Cattle producers and vets place small medicated pellets under the skin of an animal's ear. They need a hand-held implant gun that takes a 24-dose drum cartridge and delivers one dose with each squeeze. The user stands beside a restrained animal, right hand gloved, left hand on the ear. He must see the needle and the chamber in use. With the trigger released, he turns the drum by hand and feels each dose click into line. He changes the cartridge with a thumb and the needle without tools. The gun meets rain, muck and disinfectant.

The cartridge is sold separately and is fixed: 54 mm diameter, 13.5 mm wide, chambers on a 48 mm circle, a rim recess at each chamber, and a central journal on its rear face, 4.8 mm diameter and 2 mm long. Its pellets suit 11 gauge needle tube, 3.1 mm outside (3.15 at most) and 2.4 mm inside.

The maker builds livestock instruments. It has presses, welding, lathes, mills, plastics moulding, metal casting and plating in house or nearby, and buys forgings, sintered parts, tube, springs and standard hardware.

| Target | Limit |
|---|---|
| Volume | 10,000 a year |
| Works cost, tools spread over 50,000 guns | €28 |
| Overall length | 205 mm at most |
| Mass, without cartridge | 650 g at most |
| Needle reach beyond the gun | 25 to 35 mm |
| Pellets pushed | to within 4 mm of the needle's point |
| Finger travel, anywhere on the trigger | 35 mm at most |
| Squeeze without pellets, middle of trigger | 40 N at most |
| Push available on the pellets | 30 N |
| Thumb force to free the cartridge | 20 N at most |
| Abuse without damage | 250 N squeeze at mid-trigger; 50 N pull on the needle; 100 N rearward knock on the cartridge carrier's rim |
| Life | 50,000 squeezes |

## Design

**1. One dose needs 60 mm of stroke**

The plunger must stand clear of the drum at rest, or the drum can't turn. It then crosses the drum's room (14 mm), the front plate (2.3 mm) and the needle (43.9 mm to its point). I start it 2.64 mm behind the room and end it 2.57 mm short of the point: 2.64 + 14 + 2.3 + 43.9 − 2.57 = 60.3 mm. Its end then lies in the needle's open bevel, so the pellets are out of the bore's closed part.

**2. The drum hangs down to the right**

The firing chamber is 24 mm from the drum's axis, and the plates holding the drum have a 32 mm radius.

- Straight below the needle, the plates would reach √(32² − 24²) = 21 mm to the left at needle height and hide the needle from a right-handed user.
- Straight out to the right, their discs would stand 32 mm above the needle.
- With the drum's axis 16 mm down and 18 mm to the right, they reach 9.8 mm left at needle height, inside the barrel's own 10 mm, and 16 mm above the needle.

A 10 mm window in the rim shows the chamber in line.

**3. A short squeeze drives a long plunger**

A single lever giving 60 mm from 35 mm of finger travel, with its foot 110 mm below the needle, would pivot 69.5 mm below the needle. It would tip through 2 × asin(30/69.5) = 51°, which no hand follows. A rack and gears would do it, but cut teeth cost more than blanked strip and suffer in dirt.

I use a trigger hinged at the top, a short link, a hidden lever with arms of 19.2 and 61 mm, and a second link to a slider. The trigger turns 15° and the lever 61°. The foot moves 24 to 27 mm. Using the full 35 mm would take the middle of the trigger about 4 mm deeper, and it ends only about 2.5 mm proud of the grip.

The 250 N squeeze acts 51 mm from the trigger's pin, and the lower link 73.3 mm from it at full squeeze: 250 × 51 / 73.3 = 174 N in the link. With the slider on its front stop, the lever's most stressed section, 7.1 mm deep and 2 mm thick, carries about 1.4 N·m: 1,400 / (2 × 7.1² / 6) = 83 MPa. S355 strip has ample reserve. The links are 1.5 mm DC01, 8 mm wide.

**4. The return spring sits in the grip**

A compression spring round the plunger that gains only 6 N over the stroke needs about 33 coils of 0.7 mm wire at 9 mm mean diameter. That is 23 mm when closed, and makes the gun 208 mm long. An extension spring on the lever uses the empty grip instead.

It has 44 coils of 0.9 mm wire, 6 mm outside, and pulls 11 N at rest and 28 N at full stroke. Its lever arm meanwhile falls from 20 to 7.5 mm, so the torque is 0.22 N·m at rest and 0.21 N·m at the end. Wire stress is 8 × 28 × 5.1 / (π × 0.9³) = 500 MPa before the curvature factor, modest for music wire. The hooks bend at 16 × 28 × 5.1 / (π × 0.9³) = 1,000 MPa before theirs; their fatigue must be worked out before release.

**5. Two cast shells carry everything**

The 100 N knock acts 56 mm from the plunger's axis. The two walls that hold the shank in the nose stand about 12 mm apart, so each takes about 5,600 / 12 = 470 N. A plastic seat would give far more under that than a metal one. Aluminium would be lighter, but the mass limit admits zinc, which casts fast in a hot chamber, holds fine ribs and takes chrome against disinfectant. Walls are 2 mm. Rails, bosses and the spring's post are cast in, which saves parts and serves the cost aim.

**6. The drum loads by a push and leaves by a thumb**

The drum slides in from the side away from the needle. Its journal pushes back a sprung tab, follows a funnel groove and drops into a 4.9 mm hole. Ribs 0.15 mm from the drum's rim bring it to that hole. The tab's ears rest on the rear plate, so the tab doesn't press on the drum.

The tab hangs on 0.35 mm full-hard 301 strip. A bridge stops it after 11.8°. With 3° of preload, the strip bends 14.8° over about 12 mm: strain 0.175 × 0.258 / 12 = 0.38%, or about 730 MPa, under the 965 MPa yield.

A phosphor bronze leaf with a V nose stands 0.85 mm into the drum's room and drops into each recess. Whether a gloved hand feels the click is to be tested.

The two holder plates are joined by cast studs spun over, which saves four screws and their tapped holes.

**7. A plain needle, locked by a cap**

A needle with a hub costs more and needs a matching socket. A plain tube in a collet is cheaper. Two jaws close into a shallow ground waist under a knurled M10 × 1 cap. It is turned by hand, without tools; a wet glove's grip on it is to be tested. Pulling the needle presses the jaws against the cap's cone, which keeps them closed. The collet is pressed into the boss, so it stays when the needle is changed.

**8. How each piece is made**

- Body halves, trigger, holder rear, holder front, release tab: zinc die castings with draft, drilled or turned, then chromed. Only the trigger needs a slide. The front's thread, passage and collet seat are turned in one holding, to keep them in line.
- Lever and links: blanked and pierced, zinc plated.
- Link rivets: cold headed from C10C.
- Slider: acetal, moulded round the plunger's tail. It runs dry.
- Plunger: 2.2 mm 301 spring wire, cut, chamfered and necked.
- Tab spring and indexing leaf: blanked from hard strip, then bent.
- Return spring: coiled, plated and baked.
- Collet and cap: turned brass, plated.
- Needle: hard-drawn 304 tube, ground.

Bought: three M3 × 16 raised countersunk screws, dowels 3 × 12 and 4 × 12, grooved pins 3 × 14 and 3 × 8 (the latter necked), a 1/8 × 7/16 inch spring pin and a 2.5 × 5 tubular rivet.

**9. Order of assembly**

1. Rivet the leaf into the holder rear. Slide in the tab and stake its spring, on a gauge that places the axle hole.
2. Stake on the holder front, over a mandrel through guide and passage. Press in the collet.
3. Drive the spring pin into the lever and rivet on both links. Pin the slider to the upper link and the trigger to the lower.
4. Feed the plunger into the holder's shank. Lay everything in the right half with the two dowels.
5. Hook on the return spring, close the left half and drive the screws.
6. Fit needle and cap, then cycle the gun.

**10. Check against the brief**

| Target | Verdict |
|---|---|
| Volume | Met: casting, blanking and moulding suit 10,000 a year |
| €28 | Not costed, which must be done before release; served by cast-in features, blanked linkage, staked joints and a plain needle |
| Length | Met: 185 mm |
| Mass | Met: 550 g |
| Needle reach | Met: 29 mm |
| Pellets to the point | Met: 2.6 mm short |
| Finger travel | Met: 27 mm at most |
| Empty squeeze | 19 N at full stroke, about 25 N at most on the way, before friction; to be tested |
| 30 N on pellets | Open: it takes about 170 N at mid-trigger before friction, see below |
| Thumb force | About 6 N estimated; to be tested |
| 250 N squeeze | 83 MPa in the lever, 174 / (3.8 × 1.5) = 31 MPa beside the lower link's larger hole; the whole path, with the trigger casting, to be tested |
| 50 N needle pull | 22 MPa in the waist; the jaws' hold to be tested |
| 100 N knock | 78 MPa if the shank takes it alone; the plates round the shank and the nose joint's screws must be worked out, then tested |
| 50,000 squeezes | To be tested; the spring's hooks matter most |
| Rain, muck, disinfectant | To be tested; there are no seals, and chrome can crack where studs are spun over, so these need a protective coat |

Weak spots still open:

- The short finger travel costs force. At the start the plunger moves 5.1 times as far as mid-trigger, so 30 N on the pellets plus the spring's 3.6 N takes about 170 N there. Fingers lower down need less. The buyer must be asked whether his users can give that; if not, the trigger must start further out from the grip and the linkage change to use more finger travel.
- The tab clears the journal by only a few tenths of a millimetre when it is pulled back; the tolerances there must be summed.
- Plunger guide and needle are in line only as well as the staking mandrel sets them; the largest offset has yet to be worked out.
- Spare needles need the same waist.

One I don't leave at that: plain tube fits the collet, but is held by friction alone, and a needle that slips out in the ear can prick the hand that holds it. So the left half has WAISTED NEEDLES ONLY cast on its barrel, in raised letters 3.5 mm high, and waisted needles must be sold as spares. Plain tube still fits, so the danger remains for a user who ignores the words. The chuck must be changed to refuse it, unless the buyer, who must be asked, finds the warning enough.

design.py (build123d, millimetres) builds the pieces and their assembly, and ends with product, the parts list, where each made piece names the folder of its shop programs. Its other words: bodies: what moves as one, the first standing still; joins: how the copies of a body hold; joints: a tree, each at 0 in the pose drawn; stops: copies that meet at the end of a range; loops: pins that close a linkage; springs: their two ends; order: each copy with the way it comes from, and how far; show: about six seconds of the product at work; stands: false if it is held, hung or bolted down; set: formed after fitting; comes_out: pulls right out; limbs: a latch, tab or flap that bends as part of its piece; yearly: how many are made in a year; spec: the ratings, loads, sizes and flows of such a product. Part 1 of 2:

FILE: design.py
"""Cattle ear implant gun for a 24-shot rotary cartridge, which is sold apart.

The gun lies on its left side: x runs along the needle, y from butt to barrel, z from the seam to the right side.
"""
from functools import cache
from math import acos, asin, atan2, cos, degrees, dist, hypot, pi, radians, sin, sqrt, tan

from build123d import *


# Body halves
HALF, WALL, EDGE_R, ROOT_R, DRAFT = 10, 2, 5.5, 0.4, 2
TOP, UNDER, NOSE = 9.5, -18.4, 114.8
TAIL_CENTRE, TAIL_R, TAIL_EDGE_R = (28.7, -1.5), 30, 2.2
OUTLINE = [(-8, TOP, 0), (-8, -9, 0), (28.2, -18, 14.5), (-6, -85.3, 40), (-6, -104.3, 6),
           (31.6, -112.6, 6), (77.6, UNDER, 1.5), (NOSE - 2, UNDER, 0), (NOSE - 2, TOP, 0)]  # x, y, corner radius
GRIP_OPENING = [(68, -15), (24, -102.6), (42, -108.5), (86, -22), (80, -19), (80, -15)]
BEAD_LENGTH, BEAD_RISE, NOSE_WALL = 6, 0.7, 3
PANEL = [(70.9, -13.6, 0), (24.5, -13.6, 0), (33.4, -27.5, 17), (1.9, -89, 26), (1.8, -100.2, 0), (26.8, -105.4, 0)]
PANEL_DEPTH, PANEL_BORDER, DIAMOND = 0.3, 0.6, (2.4, 1.2, 0.26)
DATE_AT, DATE_D, DATE_DOTS_D, DATE_POINTER = (48.3, -5.7), 9, 10.8, 150
WARNING, WARNING_AT, WARNING_UNIT, WARNING_H = "WAISTED NEEDLES ONLY", (84, -6.5), 0.7, 0.4  # plain tube would be held by friction alone
LETTERS = {  # each outline, and its hole after the stroke, as x and y on a grid five units high
    "A": "00 10 12 22 20 30 34 25 15 04/13 23 24 14", "D": "00 20 31 34 25 05/11 21 24 14", "E": "00 30 31 11 12 32 33 13 14 34 35 05",
    "I": "00 10 15 05", "L": "00 30 31 11 15 05", "N": "00 10 13 30 40 45 35 32 15 05", "O": "10 20 31 34 25 15 04 01/11 21 24 14",
    "S": "00 20 31 32 23 13 14 34 35 15 04 03 12 22 21 01", "T": "10 20 24 34 35 05 04 14",
    "W": "00 10 22 32 40 50 55 45 42 34 24 12 15 05", "Y": "10 20 22 33 35 25 23 13 15 05 03 12"}
LUG_D, NOSE_LUG_D, BOSS_D = 8.4, 10, 6
TOP_SCREW, NOSE_SCREW = (91, 7.4), (103.4, -12.4)
GRIP_SCREW = (10, -95)
SCREWS = [TOP_SCREW, NOSE_SCREW, GRIP_SCREW]
SCREW_D, SCREW_LENGTH, SCREW_HOLE, SCREW_SINK, TAP_DRILL, TAP_DEPTH, TAP_DRILL_DEPTH = 3, 16, 3.4, 6.3, 2.5, 6.8, 7.6  # M3
RAIL_Z, RAIL_T, SADDLE_T = 4.6, 1.5, 2
GUIDE_FROM, GUIDE_TO, GUIDE_Y = 14, 75, -14.5  # ribs that keep the lever's long arm in its plane
POST_AT, POST_D, POST_PIN_D, POST_END = (0.5, -92), 4.2, 3, -7.4  # the return spring's anchor
SEAT_PLAY, CRUSH_RIB_D, CRUSH_RIBS, CRUSH = 0.15, 1.2, (-35, 35), 0.04  # the screws draw ribs and pads into the holder's shank and tongue
PAD_D, DOWEL_AT, DOWEL_D = 5.4, (112.7, -10), 3  # a dowel cast in the left half takes the thrust on the tongue

# Trigger, about its pivot
PIVOT, PIVOT_D, EYE_D, PIVOT_BOSS_TOP = (80.7, -15.8), 3, 7.8, 8.5
TRIGGER_HALF, TONGUE_HALF, SIDE_PLAY, SQUEEZE = 6, 2.8, 0.25, 15
TRIGGER_OUTLINE = [(-7.5, -4.9, 0), (-56.2, -100, 0), (-8.5, -100, 0), (-15.3, -83.5, 14), (-1.3, -11, 20), (-1, -4.9, 0)]
FOOT_CENTRE, FOOT_R, FOOT_BAND, TOE_R, TRIGGER_EDGE_R = (-19, -9), 85, 5.5, 2.5, 1.8
OPENING_AT, OPENING_D = (-28.7, -52.2), 12
DRIVE_AT, DRIVE_D, DRIVE_LENGTH = (-28, -68.8), 3.2, 11.1  # 1/8 x 7/16 inch spring pin, sunk below both faces
CHANNEL = [(-4.6, -4, 0), (-4.6, -7, 0), (-3.6, -11.5, 0), (-17.5, -83.5, 0), (-14.5, -91.9, 1), (-30, -92.2, 70),
           (-70, -79.5, 0), (-70, 30, 0)]
CHANNEL_HALF, SLIDE_HEADING, SLIDE_DRAFT = 3.75, 155, 1

# Linkage
FULCRUM, FULCRUM_D, FULCRUM_BOSS_D, PIN_LENGTH = (39, -58.5), 4, 7, 12
PIN_PLAY, PUNCHED_PLAY, STUD_PLAY = 0.1, 0.2, 0.2  # in drilled holes, in punched holes, and round a stud or rivet before it is set
LEVER_T, LONG_ARM, SHORT_ARM, SHORT_ARM_ANGLE = 2, 61, 19.2, 152.5
LEVER_Z, SPRING_Z = 0.3, -4.7  # their middles: the links lie right of the lever, the return spring left of it
SPRING_EYE, SPRING_PIN_D, SPRING_PIN_LENGTH, SPRING_PIN_NECK = (21.5, 5), 3, 8, (2, 1.5)  # the neck's diameter and its place from the end
LEVER_OUTLINE = [(65, 6.7, 3.8), (43, -4.6, 18), (29, 0.7, 6), (22, 10.4, 4), (0, 5.5, 10), (-18.8, 14.8, 4), (-22.8, 6.8, 4),
                 (0, -6.5, 12), (42, -10.6, 25), (65, -2.7, 3.8)]
LINK_T, LINK_W, LOWER_LINK, UPPER_LINK, DRIVE_EYE = 1.5, 8, 15.5, 18, 3.5  # the spring pin is 3.43 at most before it is driven
SHOULDER_D, SHOULDER_LENGTH, RIVET_D, RIVET_HEAD, RIVET_TAIL = 4, 1.8, 3, (6, 0.9), (4.4, 0.7)
SLIDER_BACK, SLIDER_FRONT, SLIDER_HALF, SLIDER_H, SLIDER_WALL, SLIDER_WEB, STEM_W = 4, 10, 7.7, 6, 3.2, 4.4, 5
SLIDER_PIN_D, SLIDER_PIN_LENGTH = 3, 14
PLUNGER_D, PLUNGER_LENGTH, PLUNGER_CHAMFER, PLUNGER_GRIP = 2.2, 81, 0.3, 4
NECK_D, NECK_FROM, NECK_TO = 1.6, 1.2, 2.7
SPRING_D, SPRING_WIRE, SPRING_COILS, SPRING_FREE = 6, 0.9, 44, 50

# Holder, about the drum's axis: x toward the needle, z forward
# It takes a drum of 54 x 13.5 with a journal of 4.8 x 2 and 24 chambers on a circle of 48
HOLDER_X, HOLDER_ANGLE, PITCH_R = 116.2, 42, 24
PLATE_R, PLATE_T, GAP, RIM_R, WINDOW, HOLDER_DRAFT = 32, 2.3, 14, 29.8, 10, 1
POSTS = [(0, 34.7), (0, -34.7)]
HOLDER_POST_D, POST_WEB_D, STUD_D, STUD_HEAD = 6.5, 5, 3.2, (5.4, 1.2)
COVER_FROM = -7  # the rim covers reach past the posts and prop the front plate's free side
BACKING_FROM, BACKING_HALF, BACKING_T = 21, 15, 0.8  # the plate is thicker round the shank, across the window
GUIDE_RIBS, GUIDE_RIB_D, NEST_R = (-18, 25, 75), 3.4, 27.15  # these ribs and two rails beside the leaf bring the drum to its axle hole
RIB_STUD_R, RIB_STUD_D, RIB_STUD_HEAD = 29.5, 2.4, (3.6, 0.8)  # the ribs beside the window tie the front plate down at the needle
ARROWS, ARROW_R, ARROW_H = (48, -52), 28.5, 0.6
SHANK_D, SHANK_DRAFT, SHANK_CORE, GUIDE_D, TONGUE_T, TONGUE_REACH = 9, 1, (4, 11), 2.3, 3, 16.3
SLOT_END, SLOT_HALF, MOUTH_AT, MOUTH_HALF = 12.5, 11.2, -23, 13
BRIDGE_FROM, BRIDGE_TO, BRIDGE_H, BRIDGE_T = -18, -7, 8.4, 1.9
KEY_FROM, KEY_TO, KEY_H, KEY_ROOT_R, REAR_RAIL_H = -72, -38, 3.4, 0.3, 2.5

# Release tab and its spring
TAB_T, TAB_ROOT, TAB_HALF, PAD_HALF = 2.2, 4, 10.8, 12
FRONT_KNEE, REAR_KNEE = (-30, 4, 7.4), (-29.4, 0, 2)  # x, z and radius of each face's bend into the thumb pad
PAD_ANGLE, PAD_FROM, PAD_LENGTH = 62, 1.4, 8
LIP_R, NOTCH_HALF, FUNNEL_DEPTH = 27.5, 7.5, 0.5  # the lip stands clear of the drum's rim
AXLE_D, AXLE_SINK, PIP_X, PIP_D, PIP_H = 4.9, 5.7, -16.5, 3, 1.2  # the pip meets the tab stop
EAR_X, EAR_W, EAR_HALF, EAR_T = -21.1, 3, 13, 1.8  # two ears behind the plate stop the tab from going forward
TAB_SPRING_T, TAB_SPRING_FREE = 0.35, 3  # it is bent 3 degrees further than it sits and presses the ears on the plate
TAB_SPRING = [(12, 2.3, 1.5), (-5, 4.5, 1), (-5, TAB_HALF, 1), (12, TAB_HALF, 2), (18.8, 4.5, 2)]  # one of its two legs, tapered for even stress
TAB_STUDS, ANCHOR_STUDS = [(0.5, 7.3), (0.5, -7.3)], [(15.6, 5), (15.6, -5)]
PEG_D, PEG_HEAD, PEG_PLAY = 2, (3.2, 0.8), 0.1  # a close fit, since they place the drum's axle hole
TAB_SPRING_HOLES = [(at, PEG_D) for at in TAB_STUDS + ANCHOR_STUDS]

# Indexing leaf
LEAF_ANGLE, LEAF_Z, SEAT_R, SEAT_TOP = -58, 8.5, 28.3, 12.4
LEAF_W, LEAF_T, LEAF_BEND_R = 6.5, 0.3, 0.6
LEAF_TAIL, LEAF_LEGS = 9, [(2.8, 0), (9.1, 19), (2.4, 70), (3.3, -14)]  # length and heading, from the rivet on
LEAF_RIVET_D, LEAF_RIVET_HOLE, LEAF_RIVET_HEAD, LEAF_RIVET_SINK = 2.5, 2.6, 4.4, 4.6

# Needle chuck, from the front plate's outer face
THREAD_D, THREAD_PITCH, THREAD_LENGTH, BOSS_LENGTH, BOSS_CHAMFER, COLLAR = 10, 1, 8, 10.5, 0.7, (10.8, 1)  # M10 x 1
CAP_AT, CAP_D, CAP_LENGTH, CAP_CHAMFER, CAP_DOME, CAP_FLAT_D = 3.3, 17.2, 11.5, 1, 2.4, 5
KNURL_TEETH, KNURL_ROWS, KNURL_DEPTH, KNURL_RISE = 40, 4, 0.3, 0.02
CAP_THREAD, CAP_BORE, CAP_BORE_DEPTH, CAP_RELIEF_D, CAP_SINK, CAP_HOLE = 7.2, 9, 9.2, 10.3, 10.6, 3.6  # the thread runs out into a relief
COLLET_D, COLLET_LENGTH, COLLET_STEP, COLLET_CONE, CONE_ANGLE = 4.5, 14, 0.6, 1.4, 15
COLLET_SHANK, COLLET_SEAT_D, COLLET_SEAT_LENGTH, COLLET_ROOM_D = (5.05, 3.5), 5, 4, 5.2  # its knurled shank is pressed into the boss
COLLET_BORE, COLLET_SLIT = 3.2, 1.6  # takes 11 gauge tube to ISO 9626, 3.15 at most
JAW_BORE, JAW_LENGTH, JAW_MOUTH, BORE_CHAMFER = 2.9, 2, 3.25, 0.1
NEEDLE_D, NEEDLE_BORE, NEEDLE_LENGTH, NEEDLE_BEVEL = 3.1, 2.4, 44, 24  # 11 gauge
WAIST_D, WAIST_FROM, WAIST_TO, WAIST_RAMP = 2.95, 11.9, 14.1, 0.3  # the collet's jaws lock into this waist
LANCET_SWEEP, LANCET_ANGLE = 50, 40
PASSAGE_D, LEAD_IN_D, LEAD_IN = 2.4, 3.6, 1

ON_FLOOR = (Align.CENTER, Align.CENTER, Align.MIN)


def slope(angle):
    return tan(radians(angle))


def polar(length, angle, start=(0, 0)):
    return (start[0] + length * cos(radians(angle)), start[1] + length * sin(radians(angle)))


def heading(a, b):
    return degrees(atan2(b[1] - a[1], b[0] - a[0]))


def turned(point, angle, origin=(0, 0)):
    return polar(hypot(*point), heading((0, 0), point) + angle, origin)


def linkage(squeeze):
    """The lever's heading and the four joints (drive pin, lower rivet, upper rivet, slider pin) at a trigger angle."""
    drive = turned(DRIVE_AT, -squeeze, PIVOT)
    span = dist(drive, FULCRUM)
    short = heading(FULCRUM, drive) - degrees(acos((span**2 + SHORT_ARM**2 - LOWER_LINK**2) / (2 * span * SHORT_ARM)))
    lever = (short - SHORT_ARM_ANGLE) % 360
    tip = polar(LONG_ARM, lever, FULCRUM)
    return lever, drive, polar(SHORT_ARM, short, FULCRUM), tip, (tip[0] + sqrt(UPPER_LINK**2 - tip[1] ** 2), 0)


LEVER_REST, DRIVE, ELBOW, TIP, SLIDER_AT = linkage(0)
STROKE = linkage(SQUEEZE)[-1][0] - SLIDER_AT[0]
REST_STOP, SHANK_END = SLIDER_AT[0] - SLIDER_BACK, SLIDER_AT[0] + STROKE + SLIDER_FRONT
SHANK_LENGTH = HOLDER_X - SHANK_END
IN_SLIDER = Pos(SLIDER_FRONT - PLUNGER_GRIP, 0) * Rot(Y=90)
LEVER_FACE = LEVER_Z + LEVER_T / 2
LINK_Z = LEVER_FACE + (SHOULDER_LENGTH - LINK_T) / 2
EYE = turned(SPRING_EYE, LEVER_REST, FULCRUM)
HOOK = polar((SPRING_PIN_NECK[0] + SPRING_WIRE) / 2, heading(POST_AT, EYE), EYE)  # where the wire bears behind the lever's pin
ANCHOR = polar((POST_PIN_D + SPRING_WIRE) / 2 + 0.1, heading(EYE, POST_AT), POST_AT)  # and behind the post
SPRING_LENGTH = dist(ANCHOR, HOOK)
FRONT_Z = PLATE_T + GAP
RIB_STUDS = [polar(RIB_STUD_R, angle) for angle in GUIDE_RIBS[:2]]
TAB_HINGE = (TAB_STUDS[0][0] + ANCHOR_STUDS[0][0]) / 2  # the tab spring bends evenly between its two pairs of studs
PIP_ARM = (TAB_HINGE - PIP_X + PIP_D / 2, PIP_H - TAB_SPRING_T / 2)
TAB_SWING = degrees(asin((BRIDGE_H - BRIDGE_T - TAB_SPRING_T / 2) / hypot(*PIP_ARM))) - heading((0, 0), PIP_ARM)
DRUM_Y, DRUM_Z = polar(PITCH_R, 90 + HOLDER_ANGLE)
HOLDER = Plane((HOLDER_X, DRUM_Y, DRUM_Z), x_dir=(0, -DRUM_Y, -DRUM_Z), z_dir=(1, 0, 0)).location
SEAT_LEAN = (LEAF_Z - PLATE_T) * slope(HOLDER_DRAFT)
SEAT = Rot(Z=LEAF_ANGLE + 90) * Pos(0, -SEAT_R - SEAT_LEAN, LEAF_Z) * Rot(X=HOLDER_DRAFT - 90)  # x toward the window, z inward
SEAT_WALL = PLATE_R - LEAF_Z * slope(HOLDER_DRAFT) - SEAT_R - SEAT_LEAN


def mirrored(corners):
    return corners + [(x, -y, radius) for x, y, radius in reversed(corners)]


def outline(corners):
    """A face from corners (x, y, radius)."""
    with BuildSketch() as sketch:
        Polygon(*[c[:2] for c in corners], align=None)
        for x, y, radius in corners:
            if radius:
                fillet(sketch.vertices().sort_by_distance((x, y, 0))[0], radius)
    face = sketch.face()
    return face if face.normal_at().Z > 0 else -face


# ---------------------------------------------------------------- body halves

def slab(inset):
    """Barrel and grip with their rounded edge, set in by `inset`, and long at the tail."""
    with BuildPart() as part:
        with BuildSketch():
            add(outline(OUTLINE))
            if inset:
                offset(amount=-inset, kind=Kind.INTERSECTION)
        extrude(amount=HALF - inset, taper=DRAFT)
        rim = part.edges().group_by(Axis.Z)[-1]
        fillet(rim.sort_by(Axis.X)[1:-1], EDGE_R - inset)
    return part.part


def barrel_section(x, grow):
    """The barrel's cross-section at x, leaning back for draft."""
    lean = (HALF + grow) * slope(DRAFT)
    high, low, side, radius = TOP + grow, UNDER - grow, HALF + grow, EDGE_R + grow
    face = outline([(low, 0, 0), (high, 0, 0), (high - lean, side, radius), (low + lean, side, radius)])
    return Plane((x, 0, 0), x_dir=(0, 1, 0), z_dir=(1, 0, 0)) * face


def tail_cut(inset):
    """What lies behind the slightly domed tail."""
    with BuildPart() as part:
        Box(18, 32, HALF + 1, align=ON_FLOOR)
        with Locations(TAIL_CENTRE):
            Cone(TAIL_R - inset, TAIL_R - inset - (HALF + 1) * slope(DRAFT), HALF + 1, align=ON_FLOOR, mode=Mode.SUBTRACT)
    return part.part


@cache
def body_outside():
    """The outside that both halves share, on the right of the seam."""
    with BuildPart() as part:
        add(slab(0))
        add(tail_cut(0), mode=Mode.SUBTRACT)
        tail = part.faces().sort_by_distance((TAIL_CENTRE[0] - TAIL_R, 0, HALF / 2))[0]
        fillet(tail.edges().filter_by(lambda e: e.center().Z > 0.1), TAIL_EDGE_R)
        loft([barrel_section(NOSE - BEAD_LENGTH, -0.3), barrel_section(NOSE - 1.5, BEAD_RISE), barrel_section(NOSE + 0.1, -0.4)], ruled=True)
        split(bisect_by=Plane((NOSE, 0, 0), z_dir=(1, 0, slope(DRAFT / 3))), keep=Keep.BOTTOM)
        with BuildSketch():
            with Locations(Pos(TOP_SCREW) * Pos(0, -2)):
                SlotCenterToCenter(4, LUG_D, rotation=90)
        extrude(amount=HALF, taper=DRAFT / 2)
        with BuildSketch():
            with Locations(PIVOT):
                Circle(EYE_D / 2 + 0.1)
        extrude(amount=PIVOT_BOSS_TOP, taper=DRAFT / 2)
        fillet(part.edges().filter_by(GeomType.CIRCLE).filter_by(lambda e: abs(e.arc_center.Z - PIVOT_BOSS_TOP) < 0.01), 0.5)
    return part.part


def boss(at, diameter, face):
    """A drafted boss from the wall down to the height `face`."""
    height = HALF - 1 - face
    return Pos(*at, face) * Solid.make_cone(diameter / 2, diameter / 2 + height * slope(DRAFT), height)


def nose_boss():
    """The nose screw's boss, run into the barrel's lower wall."""
    with BuildPart() as part:
        with BuildSketch():
            with Locations(Pos(NOSE_SCREW) * Pos(0, -BOSS_D / 2)):
                SlotCenterToCenter(BOSS_D, BOSS_D, rotation=90)
        extrude(amount=HALF - 1, taper=-DRAFT)
    return part.part


def rib(x0, x1, y0, y1, face):
    """A drafted rib from the wall down to the height `face`, where it has the given sizes."""
    height = HALF - face
    grow = height * slope(DRAFT)
    wedge = Solid.make_wedge(x1 - x0, height, y1 - y0, -grow, -grow, x1 - x0 + grow, y1 - y0 + grow)
    return Pos(x0, y1, face) * Rot(X=90) * wedge


def track():
    """Two rails for the slider, and the rest stop between their rear ends."""
    side, rear = SLIDER_H / 2 + 0.3, REST_STOP - RAIL_T
    stop = REST_STOP - (SLIDER_HALF - RAIL_Z) * slope(DRAFT)
    return [rib(rear, SHANK_END + 1, y, y + RAIL_T, RAIL_Z) for y in (side, -side - RAIL_T)] + [rib(rear, stop, -side - 1, side + 1, RAIL_Z)]


def rooted(features):
    """Ribs or bosses on a sheet of wall, with a fillet at their roots."""
    with BuildPart() as part:
        with Locations((0, 0, HALF - WALL)):
            Box(300, 300, WALL + 1, align=ON_FLOOR)
        add(features)
        fillet(part.edges(Select.NEW), ROOT_R)
    return part.part


def spring_post():
    """The return spring's anchor crosses from the right half; its hook lies between a shoulder and the left wall."""
    return boss(POST_AT, POST_D, SPRING_Z + SPRING_WIRE / 2 + 0.2) + (boss(POST_AT, POST_PIN_D, POST_END) & boss(POST_AT, POST_D, POST_END))


def shank(play=0):
    """The holder's tapered shank, in the gun's frame."""
    r = SHANK_D / 2 + play
    return Solid.make_cone(r - SHANK_LENGTH * slope(SHANK_DRAFT), r, SHANK_LENGTH, Plane.YZ.offset(SHANK_END))


def shank_seat():
    """The room for the shank, less the crush ribs that grip it."""
    with BuildPart() as part:
        add(shank(SEAT_PLAY))
        with Locations(*[Rot(X=angle) * Pos(HOLDER_X, 0, (SHANK_D + CRUSH_RIB_D) / 2 - CRUSH) * Rot(Y=90 - SHANK_DRAFT) for angle in CRUSH_RIBS]):
            Cylinder(CRUSH_RIB_D / 2, 3 * SHANK_LENGTH, mode=Mode.SUBTRACT)
    return part.part


def tongue_pad(left):
    """The end of the nose screw's boss, which follows the tongue's draft and clamps it."""
    face = (TONGUE_T if left else 0) - (HOLDER_X - NOSE_SCREW[0]) * slope(SHANK_DRAFT) - CRUSH
    return Pos(*NOSE_SCREW, face) * Rot(Y=-SHANK_DRAFT) * Solid.make_cone(PAD_D / 2, PAD_D / 2 + 0.1, 1)


def across_seam(left):
    """What stands beyond the seam: the right half's spring post and tongue pad."""
    return [] if left else [spring_post(), tongue_pad(left)]

@cache
def body_room(left):
    """The hollow of a half, around its rails, bosses and saddles."""
    with BuildPart() as part:
        add(slab(WALL))
        add(tail_cut(WALL), mode=Mode.SUBTRACT)
        split(bisect_by=Plane((NOSE - NOSE_WALL - 1.2, 0, 0), z_dir=(1, 0, slope(DRAFT))), keep=Keep.BOTTOM)
        ends = [part.faces().sort_by_distance((x, 0, HALF / 2))[0] for x in (TAIL_CENTRE[0] - TAIL_R, NOSE)]
        fillet([edge for face in ends for edge in face.edges() if edge.center().Z > 0.1], ROOT_R)
        # The shank's saddle and the barrel's screw bosses
        saddle = rib(SHANK_END + 0.6, SHANK_END + 0.6 + SADDLE_T, UNDER, TOP, 0)
        for feature in (saddle + nose_boss(), boss(TOP_SCREW, BOSS_D, 0)):
            add(feature, mode=Mode.SUBTRACT)
            fillet(part.edges(Select.NEW).filter_by(lambda e: e.center().Z > 0.1), ROOT_R)
        # Opening for the trigger, down the front of the grip
        with BuildSketch():
            Polygon(*GRIP_OPENING, align=None)
        extrude(amount=TRIGGER_HALF + SIDE_PLAY, taper=DRAFT)
        beside_lever = LEVER_T / 2 + SIDE_PLAY + (-LEVER_Z if left else LEVER_Z)
        add(rooted([*track(), rib(GUIDE_FROM, GUIDE_TO, GUIDE_Y, GUIDE_Y + RAIL_T, beside_lever)]), mode=Mode.SUBTRACT)
        add(rooted([boss(FULCRUM, FULCRUM_BOSS_D, beside_lever), boss(GRIP_SCREW, BOSS_D, 0), *across_seam(left)[:1]]), mode=Mode.SUBTRACT)
        add(boss(PIVOT, EYE_D - 0.6, 0), mode=Mode.SUBTRACT)
        with BuildSketch():
            with Locations(PIVOT):
                Circle(EYE_D / 2 + 1.2)
        extrude(amount=TONGUE_HALF + SIDE_PLAY, taper=DRAFT)
        add(shank_seat())
        if left:
            with BuildSketch():
                Polygon((SHANK_END - 1, 0), (SHANK_END - 1, -TONGUE_REACH - 0.3), (HOLDER_X, -TONGUE_REACH - 0.3), (HOLDER_X, 0), align=None)
            extrude(amount=TONGUE_T, taper=DRAFT)
            add([tongue_pad(left), boss(DOWEL_AT, DOWEL_D - 0.25, 0.6)], mode=Mode.SUBTRACT)
    return part.part


def chequered(part, left):
    """Stitches the grip's diamonds into the floor of the panel's recess."""
    level = HALF - PANEL_DEPTH
    floor = part.faces().filter_by_position(Axis.Z, level - 0.01, level + 0.01).filter_by(Plane.XY).sort_by(SortBy.AREA)[-1]
    edge = outline(PANEL).outer_wire().offset_2d(-PANEL_BORDER, kind=Kind.INTERSECTION)
    field = Face(edge, [Pos(GRIP_SCREW) * Wire.make_circle(LUG_D / 2)] if left else [])
    border = Compound(field.wires())

    def grid(i, j):
        return Vector(i * DIAMOND[0] / 2, -j * DIAMOND[1] / 2)

    cells = [(i, j) for i in range(60) for j in range(180) if (i + j) % 2 and field.is_inside(grid(i, j)) and border.distance_to(grid(i, j)) > 0.4]
    steps = [(1, 0), (0, -1), (-1, 0), (0, 1), (1, 0)]
    sides = {((i + a, j + b), (i + c, j + d)): (i, j) for i, j in cells for (a, b), (c, d) in zip(steps, steps[1:])}
    rim = [(p, q) for p, q in sides if (q, p) not in sides]
    # The outermost diamonds run out to the border
    node = {p: grid(*p) for p, _ in sides} | {p: 0.85 * border.closest_points(grid(*p))[0] + 0.15 * grid(*p) for p, _ in rim}
    node = {p: at + (0, 0, level) for p, at in node.items()}
    facets = [Face(Wire.make_polygon([node[p], node[q], grid(*peak) + (0, 0, level + DIAMOND[2])])) for (p, q), peak in sides.items()]
    loops = Wire.combine([Edge.make_line(node[p], node[q]) for p, q in rim]).sort_by(SortBy.LENGTH)
    margin = floor - Face(loops[-1], loops[:-1])
    return Solid(Shell([*(part.faces() - [floor]), *margin.faces(), *facets]))


def lettering(text, unit):
    """A line of straight-edged letters, five units high, from the origin on."""
    with BuildSketch() as line:
        start = 0
        for word in text.split():
            for letter in word:
                loops = [[(start + int(x), int(y)) for x, y in loop.split()] for loop in LETTERS[letter].split("/")]
                for loop, mode in zip(loops, (Mode.ADD, Mode.SUBTRACT)):
                    Polygon(*[(unit * x, unit * y) for x, y in loop], align=None, mode=mode)
                start = max(loops[0])[0] + 1
            start += 2
    return line.sketch


@cache
def half_skin(left):
    """The outside of one half, with the panel's recess."""
    with BuildPart() as part:
        add(body_outside())
        with BuildSketch(Plane.XY.offset(HALF - PANEL_DEPTH)):
            add(outline(PANEL))
        extrude(amount=PANEL_DEPTH, mode=Mode.SUBTRACT)
        if left:
            with BuildSketch():
                with Locations(NOSE_SCREW):
                    Circle(NOSE_LUG_D / 2)
                with Locations(GRIP_SCREW):
                    Circle(BOSS_D / 2 + 1)
            extrude(amount=HALF, taper=DRAFT / 2)
            # The warning runs toward the butt, since this half is mirrored; its letters are rooted in the wall
            with BuildSketch(Plane((*WARNING_AT, HALF + WARNING_H), x_dir=(-1, 0, 0), z_dir=(0, 0, -1))):
                add(lettering(WARNING, WARNING_UNIT))
            extrude(amount=2 * WARNING_H, dir=(0, 0, -1))
        else:
            # Date wheel: a die insert with a pointer, ringed by twelve month dots
            with Locations((*DATE_AT, HALF)):
                Cone(DATE_D / 2 - 0.2, DATE_D / 2 + 0.2, 0.5, mode=Mode.SUBTRACT)
                with PolarLocations(DATE_DOTS_D / 2, 12):
                    Cone(0.2, 0.7, 0.6, mode=Mode.SUBTRACT)
            with BuildSketch(Plane.XY.offset(HALF - 0.25)):
                with Locations(Pos(DATE_AT) * Rot(Z=DATE_POINTER) * Pos(DATE_D / 3, 0)):
                    SlotOverall(2.2, 0.7)
            extrude(amount=0.2, taper=20)
    return part.part


def drilled(diameter, depth):
    """A blind hole with its drill point, from z = 0 up."""
    with BuildPart() as part:
        with BuildSketch(Plane.XZ):
            Polygon((0, 0), (diameter / 2, 0), (diameter / 2, depth), (0, depth + diameter / 2 / slope(59)), align=None)
        revolve(axis=Axis.Z)
    return part.part


PIN_HOLES = [(PIVOT, PIVOT_D + PIN_PLAY), (FULCRUM, FULCRUM_D + PIN_PLAY)]
PIN_DEPTH = PIN_LENGTH / 2 + 0.2


def body_half(left):
    with BuildPart() as part:
        add(half_skin(left))
        add(body_room(left), mode=Mode.SUBTRACT)
        for feature in across_seam(left):
            add(feature)
        for at, diameter in PIN_HOLES:
            with Locations(at):
                add(drilled(diameter, PIN_DEPTH), mode=Mode.SUBTRACT)
        if left:
            with Locations(*[(*at, HALF) for at in SCREWS]):
                CounterSinkHole(SCREW_HOLE / 2, SCREW_SINK / 2, HALF, 90)
        else:
            with Locations(*SCREWS):
                add(drilled(TAP_DRILL, TAP_DRILL_DEPTH), mode=Mode.SUBTRACT)
                Cylinder(SCREW_D / 2, 2 * TAP_DEPTH, mode=Mode.SUBTRACT)
    return chequered(part.part, left)


def make_right_half():
    return body_half(False)


def make_left_half():
    return body_half(True).mirror(Plane.XY)


# ---------------------------------------------------------------- trigger and linkage

def trigger_channel():
    """The room between the trigger's cheeks, which widens toward the rear."""
    with BuildPart() as part:
        with BuildSketch():
            add(outline(CHANNEL))
        extrude(amount=TRIGGER_HALF, both=True)
        normal = Vector(*polar(-slope(SLIDE_DRAFT), SLIDE_HEADING), 1)
        split(bisect_by=Plane((*CHANNEL[3][:2], CHANNEL_HALF - 0.3), z_dir=normal), keep=Keep.BOTTOM)
        split(bisect_by=Plane((*CHANNEL[3][:2], 0.3 - CHANNEL_HALF), z_dir=(normal.X, normal.Y, -1)), keep=Keep.BOTTOM)
        fillet(part.edges().filter_by(lambda e: abs(e.center().Z) > 1 and e.center().Y < CHANNEL[0][1] and e.center().X > CHANNEL[-1][0] + 1), ROOT_R)
    return part.part


def trigger_casting():
    with BuildPart() as part:
        with BuildSketch() as side:
            add(outline(TRIGGER_OUTLINE))
            with Locations(FOOT_CENTRE):
                Circle(FOOT_R, mode=Mode.INTERSECT)
            fillet(side.vertices().sort_by(Axis.Y)[0], TOE_R)
        extrude(amount=TRIGGER_HALF, dir=(0, 0, 1), taper=DRAFT)
        rim = part.edges().group_by(Axis.Z)[-1]
        fillet(rim - [rim.sort_by(Axis.Y)[-1], rim.sort_by(SortBy.LENGTH)[-1]], TRIGGER_EDGE_R)
        # A shallow band along the foot
        with BuildSketch(Plane.XZ.shift_origin((FOOT_CENTRE[0], 0, 0)).offset(-FOOT_CENTRE[1])):
            Polygon((FOOT_R - FOOT_BAND, TRIGGER_HALF + 1), (FOOT_R - FOOT_BAND, TRIGGER_HALF - 0.1),
                    (FOOT_R + 1, TRIGGER_HALF - 0.5), (FOOT_R + 1, TRIGGER_HALF + 1), align=None)
        revolve(axis=Axis((*FOOT_CENTRE, 0), (0, 0, 1)), mode=Mode.SUBTRACT)
        # The opening that passes round the lever's bosses
        with BuildSketch():
            with Locations(Pos(OPENING_AT) * Rot(Z=heading((0, 0), OPENING_AT) - 90) * Pos(OPENING_D / 2, 0)):
                SlotCenterToCenter(OPENING_D, OPENING_D)
        extrude(amount=TRIGGER_HALF, mode=Mode.SUBTRACT)
        # Tongue
        with BuildSketch():
            Circle(EYE_D / 2)
            Polygon((-3.6, 0), (-4.5, -7), (-2, -7), (-1.3, -4.9), (0, -3), align=None)
        extrude(amount=TONGUE_HALF)
        mirror(about=Plane.XY)
        add(trigger_channel(), mode=Mode.SUBTRACT)
    return part.part


def make_trigger():
    with BuildPart() as part:
        add(trigger_casting())
        Hole((PIVOT_D + PIN_PLAY) / 2)
        with Locations(DRIVE_AT):
            Hole(DRIVE_D / 2)
    return part.part


LEVER_HOLES = [((0, 0), FULCRUM_D + PUNCHED_PLAY), ((LONG_ARM, 0), RIVET_D), (polar(SHORT_ARM, SHORT_ARM_ANGLE), RIVET_D), (SPRING_EYE, SPRING_PIN_D)]


def blanked(face, holes, thickness):
    with BuildPart() as part:
        with BuildSketch():
            add(face)
            for at, diameter in holes:
                with Locations(at):
                    Circle(diameter / 2, mode=Mode.SUBTRACT)
        extrude(amount=thickness)
    return part.part


def make_lever():
    return blanked(outline(LEVER_OUTLINE), LEVER_HOLES, LEVER_T)


LOWER_LINK_HOLES = [((0, 0), SHOULDER_D + PUNCHED_PLAY), ((LOWER_LINK, 0), DRIVE_EYE)]
UPPER_LINK_HOLES = [((0, 0), SHOULDER_D + PUNCHED_PLAY), ((UPPER_LINK, 0), SLIDER_PIN_D + PUNCHED_PLAY)]


def make_lower_link():
    return blanked(SlotCenterPoint((LOWER_LINK / 2, 0), (0, 0), LINK_W), LOWER_LINK_HOLES, LINK_T)


def make_upper_link():
    return blanked(SlotCenterPoint((UPPER_LINK / 2, 0), (0, 0), LINK_W), UPPER_LINK_HOLES, LINK_T)


def revolved(profile):
    """A round piece from its (radius, z) outline."""
    with BuildPart() as part:
        with BuildSketch(Plane.XZ):
            Polygon(*profile, align=None)
        revolve(axis=Axis.Z)
    return part.part


def rivet_profile(tail):
    """The link rivet above its shoulder, which lies at z = 0, with the given shank and tail below."""
    head_r, top = RIVET_HEAD[0] / 2, SHOULDER_LENGTH + RIVET_HEAD[1]
    return [*tail, (SHOULDER_D / 2, 0), (SHOULDER_D / 2, SHOULDER_LENGTH), (head_r, SHOULDER_LENGTH),
            (head_r, top - 0.3), (head_r - 0.3, top), (0, top)]


def make_link_rivet():
    tail_r, end = RIVET_TAIL[0] / 2, -LEVER_T - RIVET_TAIL[1]
    return revolved(rivet_profile([(0, end), (tail_r - 0.4, end), (tail_r, -LEVER_T), (RIVET_D / 2, -LEVER_T), (RIVET_D / 2, 0)]))


def slider_moulding():
    """Two runners, a web between them and a stem for the plunger; the link's pin is at the origin."""
    with BuildPart() as part:
        with BuildSketch(Plane.XZ) as plan:
            with Locations((-SLIDER_BACK, 0)):
                Rectangle(SLIDER_BACK + SLIDER_FRONT - 1, 2 * SLIDER_HALF, align=(Align.MIN, Align.CENTER))
            with Locations((SLIDER_WEB, 0)):
                Rectangle(20, 2 * (SLIDER_HALF - SLIDER_WALL), align=(Align.MAX, Align.CENTER), mode=Mode.SUBTRACT)
            with Locations((SLIDER_WEB + SLIDER_WALL, 0)):
                Rectangle(20, 2 * (SLIDER_HALF - SLIDER_WALL), align=(Align.MIN, Align.CENTER), mode=Mode.SUBTRACT)
            with Locations((SLIDER_FRONT, 0)):
                Rectangle(SLIDER_FRONT - SLIDER_WEB - 1, STEM_W, align=(Align.MAX, Align.CENTER))
            fillet(plan.vertices(), 0.6)
        extrude(amount=SLIDER_H / 2, both=True, taper=0.5)
    return part.part


def make_slider():
    with BuildPart() as part:
        add(slider_moulding())
        Hole(SLIDER_PIN_D / 2)
        add(IN_SLIDER * make_plunger(), mode=Mode.SUBTRACT)
    return part.part


def make_plunger():
    """The neck in its tail is moulded into the slider."""
    r, neck = PLUNGER_D / 2, NECK_D / 2
    return revolved([(0, 0), (r - PLUNGER_CHAMFER, 0), (r, PLUNGER_CHAMFER), (r, NECK_FROM), (neck, NECK_FROM), (neck, NECK_TO), (r, NECK_TO),
                     (r, PLUNGER_LENGTH - PLUNGER_CHAMFER), (r - PLUNGER_CHAMFER, PLUNGER_LENGTH), (0, PLUNGER_LENGTH)])


def make_return_spring():
    with BuildPart() as part:
        with BuildSketch():
            Circle(SPRING_D / 2)
            Circle(SPRING_D / 2 - SPRING_WIRE, mode=Mode.SUBTRACT)
        extrude(amount=SPRING_LENGTH)
        with Locations((0, 0, 0), (0, 0, SPRING_LENGTH)):
            Box(SPRING_D - 2 * SPRING_WIRE, SPRING_D, 2 * (SPRING_D - SPRING_WIRE), mode=Mode.SUBTRACT)
    return part.part


# ---------------------------------------------------------------- cartridge holder

def holder_plate():
    """The outline of both plates: a disc with two lugs."""
    with BuildSketch() as plate:
        Circle(PLATE_R)
        SlotCenterToCenter(2 * POSTS[0][1], HOLDER_POST_D, rotation=90)
        fillet(plate.vertices().filter_by(lambda v: abs(hypot(v.X, v.Y) - PLATE_R) < 0.01 and abs(v.Y) > 1), 2)
    return plate.sketch


def stud(diameter, length, head, upset, play=STUD_PLAY):
    """A cast stud through `length` of the other piece: spun over into a low head, or straight as cast."""
    r, head_r, height = diameter / 2, head[0] / 2, head[1]
    with BuildPart() as part:
        with BuildSketch(Plane.XZ):
            with BuildLine():
                Polyline((0, length + height), (0, 0), (r, 0), (r, length), (head_r, length), (head_r, length + 0.62))
                TangentArc((0, length + height), (head_r, length + 0.62), tangent=(1, 0))
            make_face()
        revolve(axis=Axis.Z)
    if upset:
        return part.part
    root = r - play / 2
    tip = root - 0.05
    return Solid.make_cone(root, tip, part.part.volume * 3 / pi / (root**2 + root * tip + tip**2))


def drum_rail(outer):
    """The outline of a rail beside the indexing leaf: it guides the drum and keeps it off the leaf's rivet."""
    with BuildSketch() as rail:
        Circle(outer)
        Circle(NEST_R, mode=Mode.SUBTRACT)
        Polygon((0, 0), polar(2 * PLATE_R, KEY_FROM), polar(2 * PLATE_R, KEY_TO), align=None, mode=Mode.INTERSECT)
        fillet(rail.vertices().sort_by_distance((0, 0, 0))[:2], 0.8)
    return rail.sketch


def bridge_room():
    """The room under the tab stop."""
    with BuildPart() as part:
        with BuildSketch(Plane.XY.reverse()):
            Rectangle(2 * PLATE_R, 2 * SLOT_HALF)
        extrude(amount=BRIDGE_H - BRIDGE_T, taper=DRAFT)
    return part.part

def holder_rear_casting(upset=True):
    with BuildPart() as part:
        with BuildSketch():
            add(holder_plate())
        extrude(amount=PLATE_T, taper=HOLDER_DRAFT)
        # Slot for the release tab
        with BuildSketch():
            add(outline(mirrored([(SLOT_END, SLOT_HALF, 0.3), (MOUTH_AT, SLOT_HALF, 0.6), (MOUTH_AT, MOUTH_HALF, 1), (-2 * PLATE_R, MOUTH_HALF, 0)])))
        extrude(amount=PLATE_T, mode=Mode.SUBTRACT)
        # Rim covers with the sighting window between them, ribs that guide the drum, and posts
        with BuildSketch():
            Circle(PLATE_R)
            Circle(RIM_R, mode=Mode.SUBTRACT)
            with Locations((COVER_FROM, 0)):
                Rectangle(2 * PLATE_R, 4 * PLATE_R, align=(Align.MAX, Align.CENTER), mode=Mode.SUBTRACT)
            Rectangle(3 * PLATE_R, WINDOW, mode=Mode.SUBTRACT)
        extrude(amount=FRONT_Z, taper=HOLDER_DRAFT)
        with BuildSketch():
            with Locations(*[Rot(Z=angle) * Pos(NEST_R, 0) for angle in GUIDE_RIBS]):
                RectangleRounded(PLATE_R - NEST_R - 0.2, GUIDE_RIB_D, 1.2, align=(Align.MIN, Align.CENTER))
        extrude(amount=FRONT_Z, taper=HOLDER_DRAFT)
        fillet(part.edges(Select.NEW).filter_by(lambda e: e.length > GAP / 2), 0.6)
        roots = part.edges().filter_by_position(Axis.Z, PLATE_T - 0.01, PLATE_T + 0.01)
        fillet(roots.filter_by(lambda e: e.center().X > 0 and NEST_R < hypot(e.center().X, e.center().Y) < RIM_R + 0.1), ROOT_R)
        webs = [(0, side * (RIM_R + POST_WEB_D / 2 - 0.2)) for side in (1, -1)]
        for places, diameter in ((POSTS, HOLDER_POST_D), (webs, POST_WEB_D)):
            with Locations(*places):
                Cone(diameter / 2, diameter / 2 - FRONT_Z * slope(HOLDER_DRAFT), FRONT_Z, align=ON_FLOOR)
        # Flat seat for the indexing leaf, and the rail behind it
        with BuildSketch(Plane.XY.offset(PLATE_T)):
            with Locations(Rot(Z=LEAF_ANGLE) * Pos(SEAT_R, 0)):
                Rectangle(5, 22, align=(Align.MIN, Align.CENTER))
            Circle(RIM_R + 1.2, mode=Mode.INTERSECT)
        extrude(amount=SEAT_TOP - PLATE_T, taper=HOLDER_DRAFT)
        with BuildSketch(Plane.XY.offset(PLATE_T)):
            add(drum_rail(RIM_R + 1))
        extrude(amount=REAR_RAIL_H, taper=DRAFT)
        fillet(part.edges().sort_by_distance((*polar(NEST_R, (KEY_FROM + KEY_TO) / 2), PLATE_T))[0], ROOT_R)
        # Tab stop: a bridge behind the slot
        with BuildPart() as bridge:
            with BuildSketch(Plane.XY.reverse()):
                with Locations(((BRIDGE_FROM + BRIDGE_TO) / 2, 0)):
                    Rectangle(BRIDGE_TO - BRIDGE_FROM, 2 * (SLOT_HALF + BRIDGE_T))
            extrude(amount=BRIDGE_H, taper=DRAFT)
            fillet(bridge.edges().group_by(Axis.Z)[0].filter_by(Axis.X), 1)
            add(bridge_room(), mode=Mode.SUBTRACT)
        # Arrows that show which way the drum turns
        with BuildSketch(Plane.XY.offset(-ARROW_H)):
            for angle in ARROWS:
                with Locations(Rot(Z=angle) * Pos(ARROW_R, 0)):
                    Polygon((0, 4.5), (-1.8, 1), (-0.7, 1), (-0.7, -4), (0.7, -4), (0.7, 1), (1.8, 1), align=None)
        extrude(amount=ARROW_H)
        # Shank, and the retaining tongue that the nose screw passes through
        add(HOLDER.inverse() * shank())
        with BuildSketch(Plane(HOLDER.inverse() * Plane((HOLDER_X, 0, 0), x_dir=(0, -1, 0), z_dir=(-1, 0, 0)).location)):
            with Locations((SHANK_D / 4, -TONGUE_T / 2)):
                RectangleRounded(TONGUE_REACH - SHANK_D / 4, TONGUE_T, 0.5, align=(Align.MIN, Align.CENTER))
        extrude(amount=SHANK_LENGTH, taper=SHANK_DRAFT)
        fillet(part.edges().filter_by(lambda e: abs(e.center().Z) < 0.01 and SLOT_END + 0.5 < e.center().X < RIM_R and abs(e.center().Y) < TONGUE_REACH), ROOT_R)
        with BuildSketch(Plane.XY.reverse()):
            Circle(PLATE_R - 0.5)
            with Locations((BACKING_FROM, 0)):
                Rectangle(PLATE_R, 2 * BACKING_HALF, align=(Align.MIN, Align.CENTER), mode=Mode.INTERSECT)
        extrude(amount=BACKING_T, taper=DRAFT)
        fillet(part.edges(Select.NEW).filter_by_position(Axis.Z, -BACKING_T - 0.01, -BACKING_T + 0.01), ROOT_R)
        # The shank's core ends in a cone that leads the plunger into its guide
        core_r, depth = SHANK_CORE[0] / 2, SHANK_CORE[1]
        with Locations((PITCH_R, 0, -SHANK_LENGTH)):
            add(revolved([(0, 0), (core_r, 0), (core_r - depth * slope(DRAFT), depth), (GUIDE_D / 2 - 0.15, depth + 1), (0, depth + 1)]), mode=Mode.SUBTRACT)
        with Locations(*[(*at, FRONT_Z) for at in POSTS]):
            add(stud(STUD_D, PLATE_T, STUD_HEAD, upset))
        with Locations(*[(*at, FRONT_Z) for at in RIB_STUDS]):
            add(stud(RIB_STUD_D, PLATE_T, RIB_STUD_HEAD, upset))
        with Locations(*[Pos(at) * Rot(X=180) for at in ANCHOR_STUDS]):
            add(stud(PEG_D, TAB_SPRING_T, PEG_HEAD, upset, PEG_PLAY))
    return part.part


TONGUE_HOLES = [(NOSE_SCREW, SCREW_HOLE), (DOWEL_AT, DOWEL_D)]


def make_holder_rear(upset=True):
    with BuildPart() as part:
        add(holder_rear_casting(upset))
        with Locations((PITCH_R, 0)):
            Hole(GUIDE_D / 2)
        for at, diameter in TONGUE_HOLES:
            with Locations(HOLDER.inverse() * Pos(*at, -TONGUE_T / 2)):
                Cylinder(diameter / 2, TONGUE_T, mode=Mode.SUBTRACT)
        with Locations(SEAT * Pos(Z=-SEAT_WALL) * Rot(X=180)):
            CounterSinkHole(LEAF_RIVET_HOLE / 2, LEAF_RIVET_SINK / 2, SEAT_WALL + 1, 90)
    return part.part


def holder_front_plate():
    """The front plate with its rail, which keys it inside the lower rim cover, and the collar under the thread."""
    with BuildPart() as part:
        with BuildSketch():
            add(holder_plate())
            with Locations(*POSTS):
                Circle(STUD_D / 2, mode=Mode.SUBTRACT)
            with Locations(*RIB_STUDS):
                Circle(RIB_STUD_D / 2, mode=Mode.SUBTRACT)
        extrude(amount=PLATE_T)
        fillet(part.faces().sort_by(Axis.Z)[-1].outer_wire().edges(), 0.4)
        with BuildSketch(Plane.XY.reverse()):
            add(drum_rail(RIM_R - 0.05).mirror(Plane.XZ))
        extrude(amount=KEY_H, dir=(0, 0, -1), taper=DRAFT)
        fillet(part.faces().filter_by(Plane.XY).filter_by_position(Axis.Z, -0.01, 0.01)[0].inner_wires().sort_by(SortBy.LENGTH)[-1].edges(), KEY_ROOT_R)
        with Locations((PITCH_R, 0, PLATE_T)):
            Cylinder(COLLAR[0] / 2, COLLAR[1], align=ON_FLOOR)
        fillet(part.edges(Select.LAST).filter_by(GeomType.CIRCLE).sort_by(Axis.Z)[0], ROOT_R)
    return part.part


def make_holder_front():
    tip, r = PLATE_T + BOSS_LENGTH, THREAD_D / 2
    with BuildPart() as part:
        add(holder_front_plate())
        with Locations((PITCH_R, 0)):
            add(revolved([(0, PLATE_T), (r, PLATE_T), (r, tip - BOSS_CHAMFER), (r - BOSS_CHAMFER, tip), (0, tip)]))
            # Lead-in, passage, and the collet's seat, whose floor sets the needle's depth
            seat = PLATE_T + COLLET_SEAT_LENGTH
            add(revolved([(0, 0), (LEAD_IN_D / 2, 0), (PASSAGE_D / 2, LEAD_IN), (PASSAGE_D / 2, PLATE_T), (COLLET_SEAT_D / 2, PLATE_T),
                          (COLLET_SEAT_D / 2, seat), (COLLET_ROOM_D / 2, seat), (COLLET_ROOM_D / 2, tip), (0, tip)]), mode=Mode.SUBTRACT)
    return part.part


def behind(knee):
    """All that lies behind one of the tab's two bent faces."""
    x, z, radius = knee
    end = polar(40, 180 + PAD_ANGLE, (x, z))
    with BuildPart() as part:
        with BuildSketch(Plane.XZ):
            add(outline([(PLATE_R, z, 0), knee, (*end, 0), (PLATE_R, end[1], 0)]))
        extrude(amount=PLATE_R, both=True)
    return part.part


def drum_room():
    """The room in front of the tab: for the drum, which it doesn't touch, and for the journal on its way to the axle hole."""
    with BuildPart() as part:
        with Locations((0, 0, TAB_T)):
            Cone(LIP_R, LIP_R + 1, 4, align=ON_FLOOR)
        with Locations((-LIP_R, 0, FRONT_KNEE[1] - FUNNEL_DEPTH)):
            Box(10, 2 * NOTCH_HALF, 2, align=ON_FLOOR)
        with BuildSketch(Plane.XY.offset(TAB_T - FUNNEL_DEPTH)):
            add(outline(mirrored([(0, AXLE_D / 2 + 0.05, 0), (-AXLE_D / 2, AXLE_D / 2 + 0.05, 0), (-LIP_R, NOTCH_HALF, 0)])))
            Circle(LIP_R, mode=Mode.INTERSECT)
        extrude(amount=FUNNEL_DEPTH)
    return part.part


def ear_room():
    """The room in front of the tab's two ears, where the holder's plate lies."""
    with BuildPart() as part:
        with BuildSketch():
            with Locations(*[(EAR_X, side * (TAB_HALF + 1.8)) for side in (1, -1)]):
                Rectangle(EAR_W + 1, 4)
        extrude(amount=2 * TAB_T, taper=-HOLDER_DRAFT)
    return part.part


def tab_casting(upset=True):
    with BuildPart() as part:
        add(behind(FRONT_KNEE))
        add(behind(REAR_KNEE), mode=Mode.SUBTRACT)
        stem = [(TAB_ROOT, TAB_HALF, 1), (MOUTH_AT - 1, TAB_HALF, 1), (MOUTH_AT - 3, PAD_HALF, 2), (-50, PAD_HALF, 0)]
        with BuildSketch(Plane.XY.reverse().offset(-FRONT_KNEE[1] - 0.5)):
            add(outline(mirrored(stem)))
        extrude(amount=25, taper=HOLDER_DRAFT, mode=Mode.INTERSECT)
        # The thumb pad ends in half an ellipse
        x, z = polar(PAD_FROM, 180 + PAD_ANGLE, REAR_KNEE)
        pad = Plane((x, 0, z), x_dir=(-cos(radians(PAD_ANGLE)), 0, -sin(radians(PAD_ANGLE))),
                    z_dir=(-sin(radians(PAD_ANGLE)), 0, cos(radians(PAD_ANGLE))))
        with BuildSketch(pad.offset(-1)):
            Rectangle(50, 30, align=(Align.MIN, Align.CENTER))
            with Locations((-1.5, 0)):
                Ellipse(PAD_LENGTH, PAD_HALF + 0.2, mode=Mode.SUBTRACT)
        extrude(amount=TAB_T + 2, mode=Mode.SUBTRACT)
        with BuildSketch(Plane.XY.offset(-EAR_T)):
            with Locations((EAR_X, 0)):
                RectangleRounded(EAR_W, 2 * EAR_HALF, 0.5)
        extrude(amount=EAR_T + TAB_T, taper=-HOLDER_DRAFT)
        add([ear_room(), drum_room()], mode=Mode.SUBTRACT)
        with Locations((PIP_X, 0, -PIP_H)):
            Cone(PIP_D / 2, PIP_D / 2 + 0.3, PIP_H + TAB_T / 2, align=ON_FLOOR)
        with Locations(*[Pos(at) * Rot(X=180) for at in TAB_STUDS]):
            add(stud(PEG_D, TAB_SPRING_T, PEG_HEAD, upset, PEG_PLAY))
    return part.part


def make_release_tab(upset=True):
    with BuildPart() as part:
        add(tab_casting(upset))
        with Locations((0, 0, TAB_T)):
            CounterSinkHole(AXLE_D / 2, AXLE_SINK / 2, TAB_T + 1, 90)
    return part.part


def make_tab_spring():
    return blanked(outline(mirrored(TAB_SPRING)), TAB_SPRING_HOLES, TAB_SPRING_T)


def make_indexing_leaf():
    """The rivet is at the origin. The V nose stands 0.85 into the drum's room: a loaded drum bends it back, and it falls into each recess."""
    corners = [(0, LEAF_T / 2)]
    for length, angle in LEAF_LEGS:
        corners.append(polar(length, angle, corners[-1]))
    with BuildPart() as part:
        with BuildLine(Plane.XZ):
            FilletPolyline((-LEAF_TAIL, LEAF_T / 2), *corners[1:], radius=LEAF_BEND_R + LEAF_T / 2)
        with BuildSketch(Plane.YZ.offset(-LEAF_TAIL)):
            Rectangle(LEAF_W, LEAF_T, align=(Align.CENTER, Align.MIN))
        sweep()
        Cylinder(LEAF_RIVET_HOLE / 2, 4 * LEAF_T, mode=Mode.SUBTRACT)
    return part.part


# ---------------------------------------------------------------- needle and chuck

CONE_START = COLLET_LENGTH - COLLET_CONE - CAP_AT  # where the collet's cone begins, in the cap
DOME_DEPTH = (CAP_D**2 - CAP_FLAT_D**2) / 8 / CAP_DOME + CAP_DOME / 2  # of the dome's centre, behind the front face


def cone_z(diameter):
    """Where the cap's inner cone has this diameter."""
    return CONE_START + (COLLET_D - diameter) / 2 / slope(CONE_ANGLE)


def knurl(z0, z1):
    """A band of diamond knurl round the cap."""
    around, along = 2 * KNURL_TEETH, 2 * KNURL_ROWS

    def node(i, j):
        return Vector(*polar(CAP_D / 2 + (KNURL_RISE - KNURL_DEPTH * ((i + j) % 2)), 360 * i / around), z0 + (z1 - z0) * j / along)

    facets = [[node(i, j), node(i + a, j), node(i, j + b)] for i in range(around) for j in range(along + 1) if (i + j) % 2 == 0
              for a in (1, -1) for b in (1, -1) if 0 <= j + b <= along]
    ends = [[node(i, j) for i in range(around)] for j in (0, along)]
    return Solid(Shell([Face(Wire.make_polygon(corners)) for corners in facets + ends]))


def make_cap():
    r, root, shoulder = CAP_D / 2, CAP_D / 2 - KNURL_DEPTH, CAP_LENGTH - CAP_DOME
    mouth = COLLET_D + 2 * (CONE_START - CAP_BORE_DEPTH) * slope(CONE_ANGLE)
    with BuildPart() as part:
        with BuildSketch(Plane.XZ):
            with BuildLine():
                Polyline((CAP_FLAT_D / 2, CAP_LENGTH), (0, CAP_LENGTH), (0, 0), (r - CAP_CHAMFER, 0), (r, CAP_CHAMFER),
                         (root, CAP_CHAMFER), (root, shoulder), (r, shoulder))
                RadiusArc((r, shoulder), (CAP_FLAT_D / 2, CAP_LENGTH), -hypot(CAP_FLAT_D / 2, DOME_DEPTH))
            make_face()
        revolve(axis=Axis.Z)
        add(knurl(CAP_CHAMFER, shoulder))
        add(revolved([(0, 0), (CAP_SINK / 2, 0), (THREAD_D / 2, (CAP_SINK - THREAD_D) / 2), (THREAD_D / 2, CAP_THREAD),
                      (CAP_RELIEF_D / 2, CAP_THREAD), (CAP_RELIEF_D / 2, CAP_BORE_DEPTH), (mouth / 2, CAP_BORE_DEPTH),
                      (CAP_HOLE / 2, cone_z(CAP_HOLE)), (CAP_HOLE / 2, CAP_LENGTH), (0, CAP_LENGTH)]), mode=Mode.SUBTRACT)
    return part.part


def make_collet():
    """The needle passes freely through its shank; the jaws at the ends of its two fingers spring into the needle's waist."""
    r, bore, jaw, heel = COLLET_D / 2, COLLET_BORE / 2, JAW_BORE / 2, COLLET_LENGTH - JAW_LENGTH
    shank_r, root = COLLET_SHANK[0] / 2, COLLET_SHANK[1]
    with BuildPart() as part:
        add(revolved([(bore, 0), (shank_r - 0.2, 0), (shank_r, 0.4), (shank_r, root), (r, root + COLLET_STEP), (r, COLLET_LENGTH - COLLET_CONE),
                      (r - COLLET_CONE * slope(CONE_ANGLE), COLLET_LENGTH), (JAW_MOUTH / 2, COLLET_LENGTH),
                      (jaw, COLLET_LENGTH - (JAW_MOUTH / 2 - jaw) / slope(30)), (jaw, heel), (bore, heel - (bore - jaw) / slope(59))]))
        with Locations((0, 0, root)):
            Box(COLLET_SLIT, 2 * COLLET_D, COLLET_LENGTH, align=ON_FLOOR, mode=Mode.SUBTRACT)
    return part.part


NEEDLE_LEAD = [(NEEDLE_D / 2 - 0.08, 0), (NEEDLE_D / 2, WAIST_RAMP)]
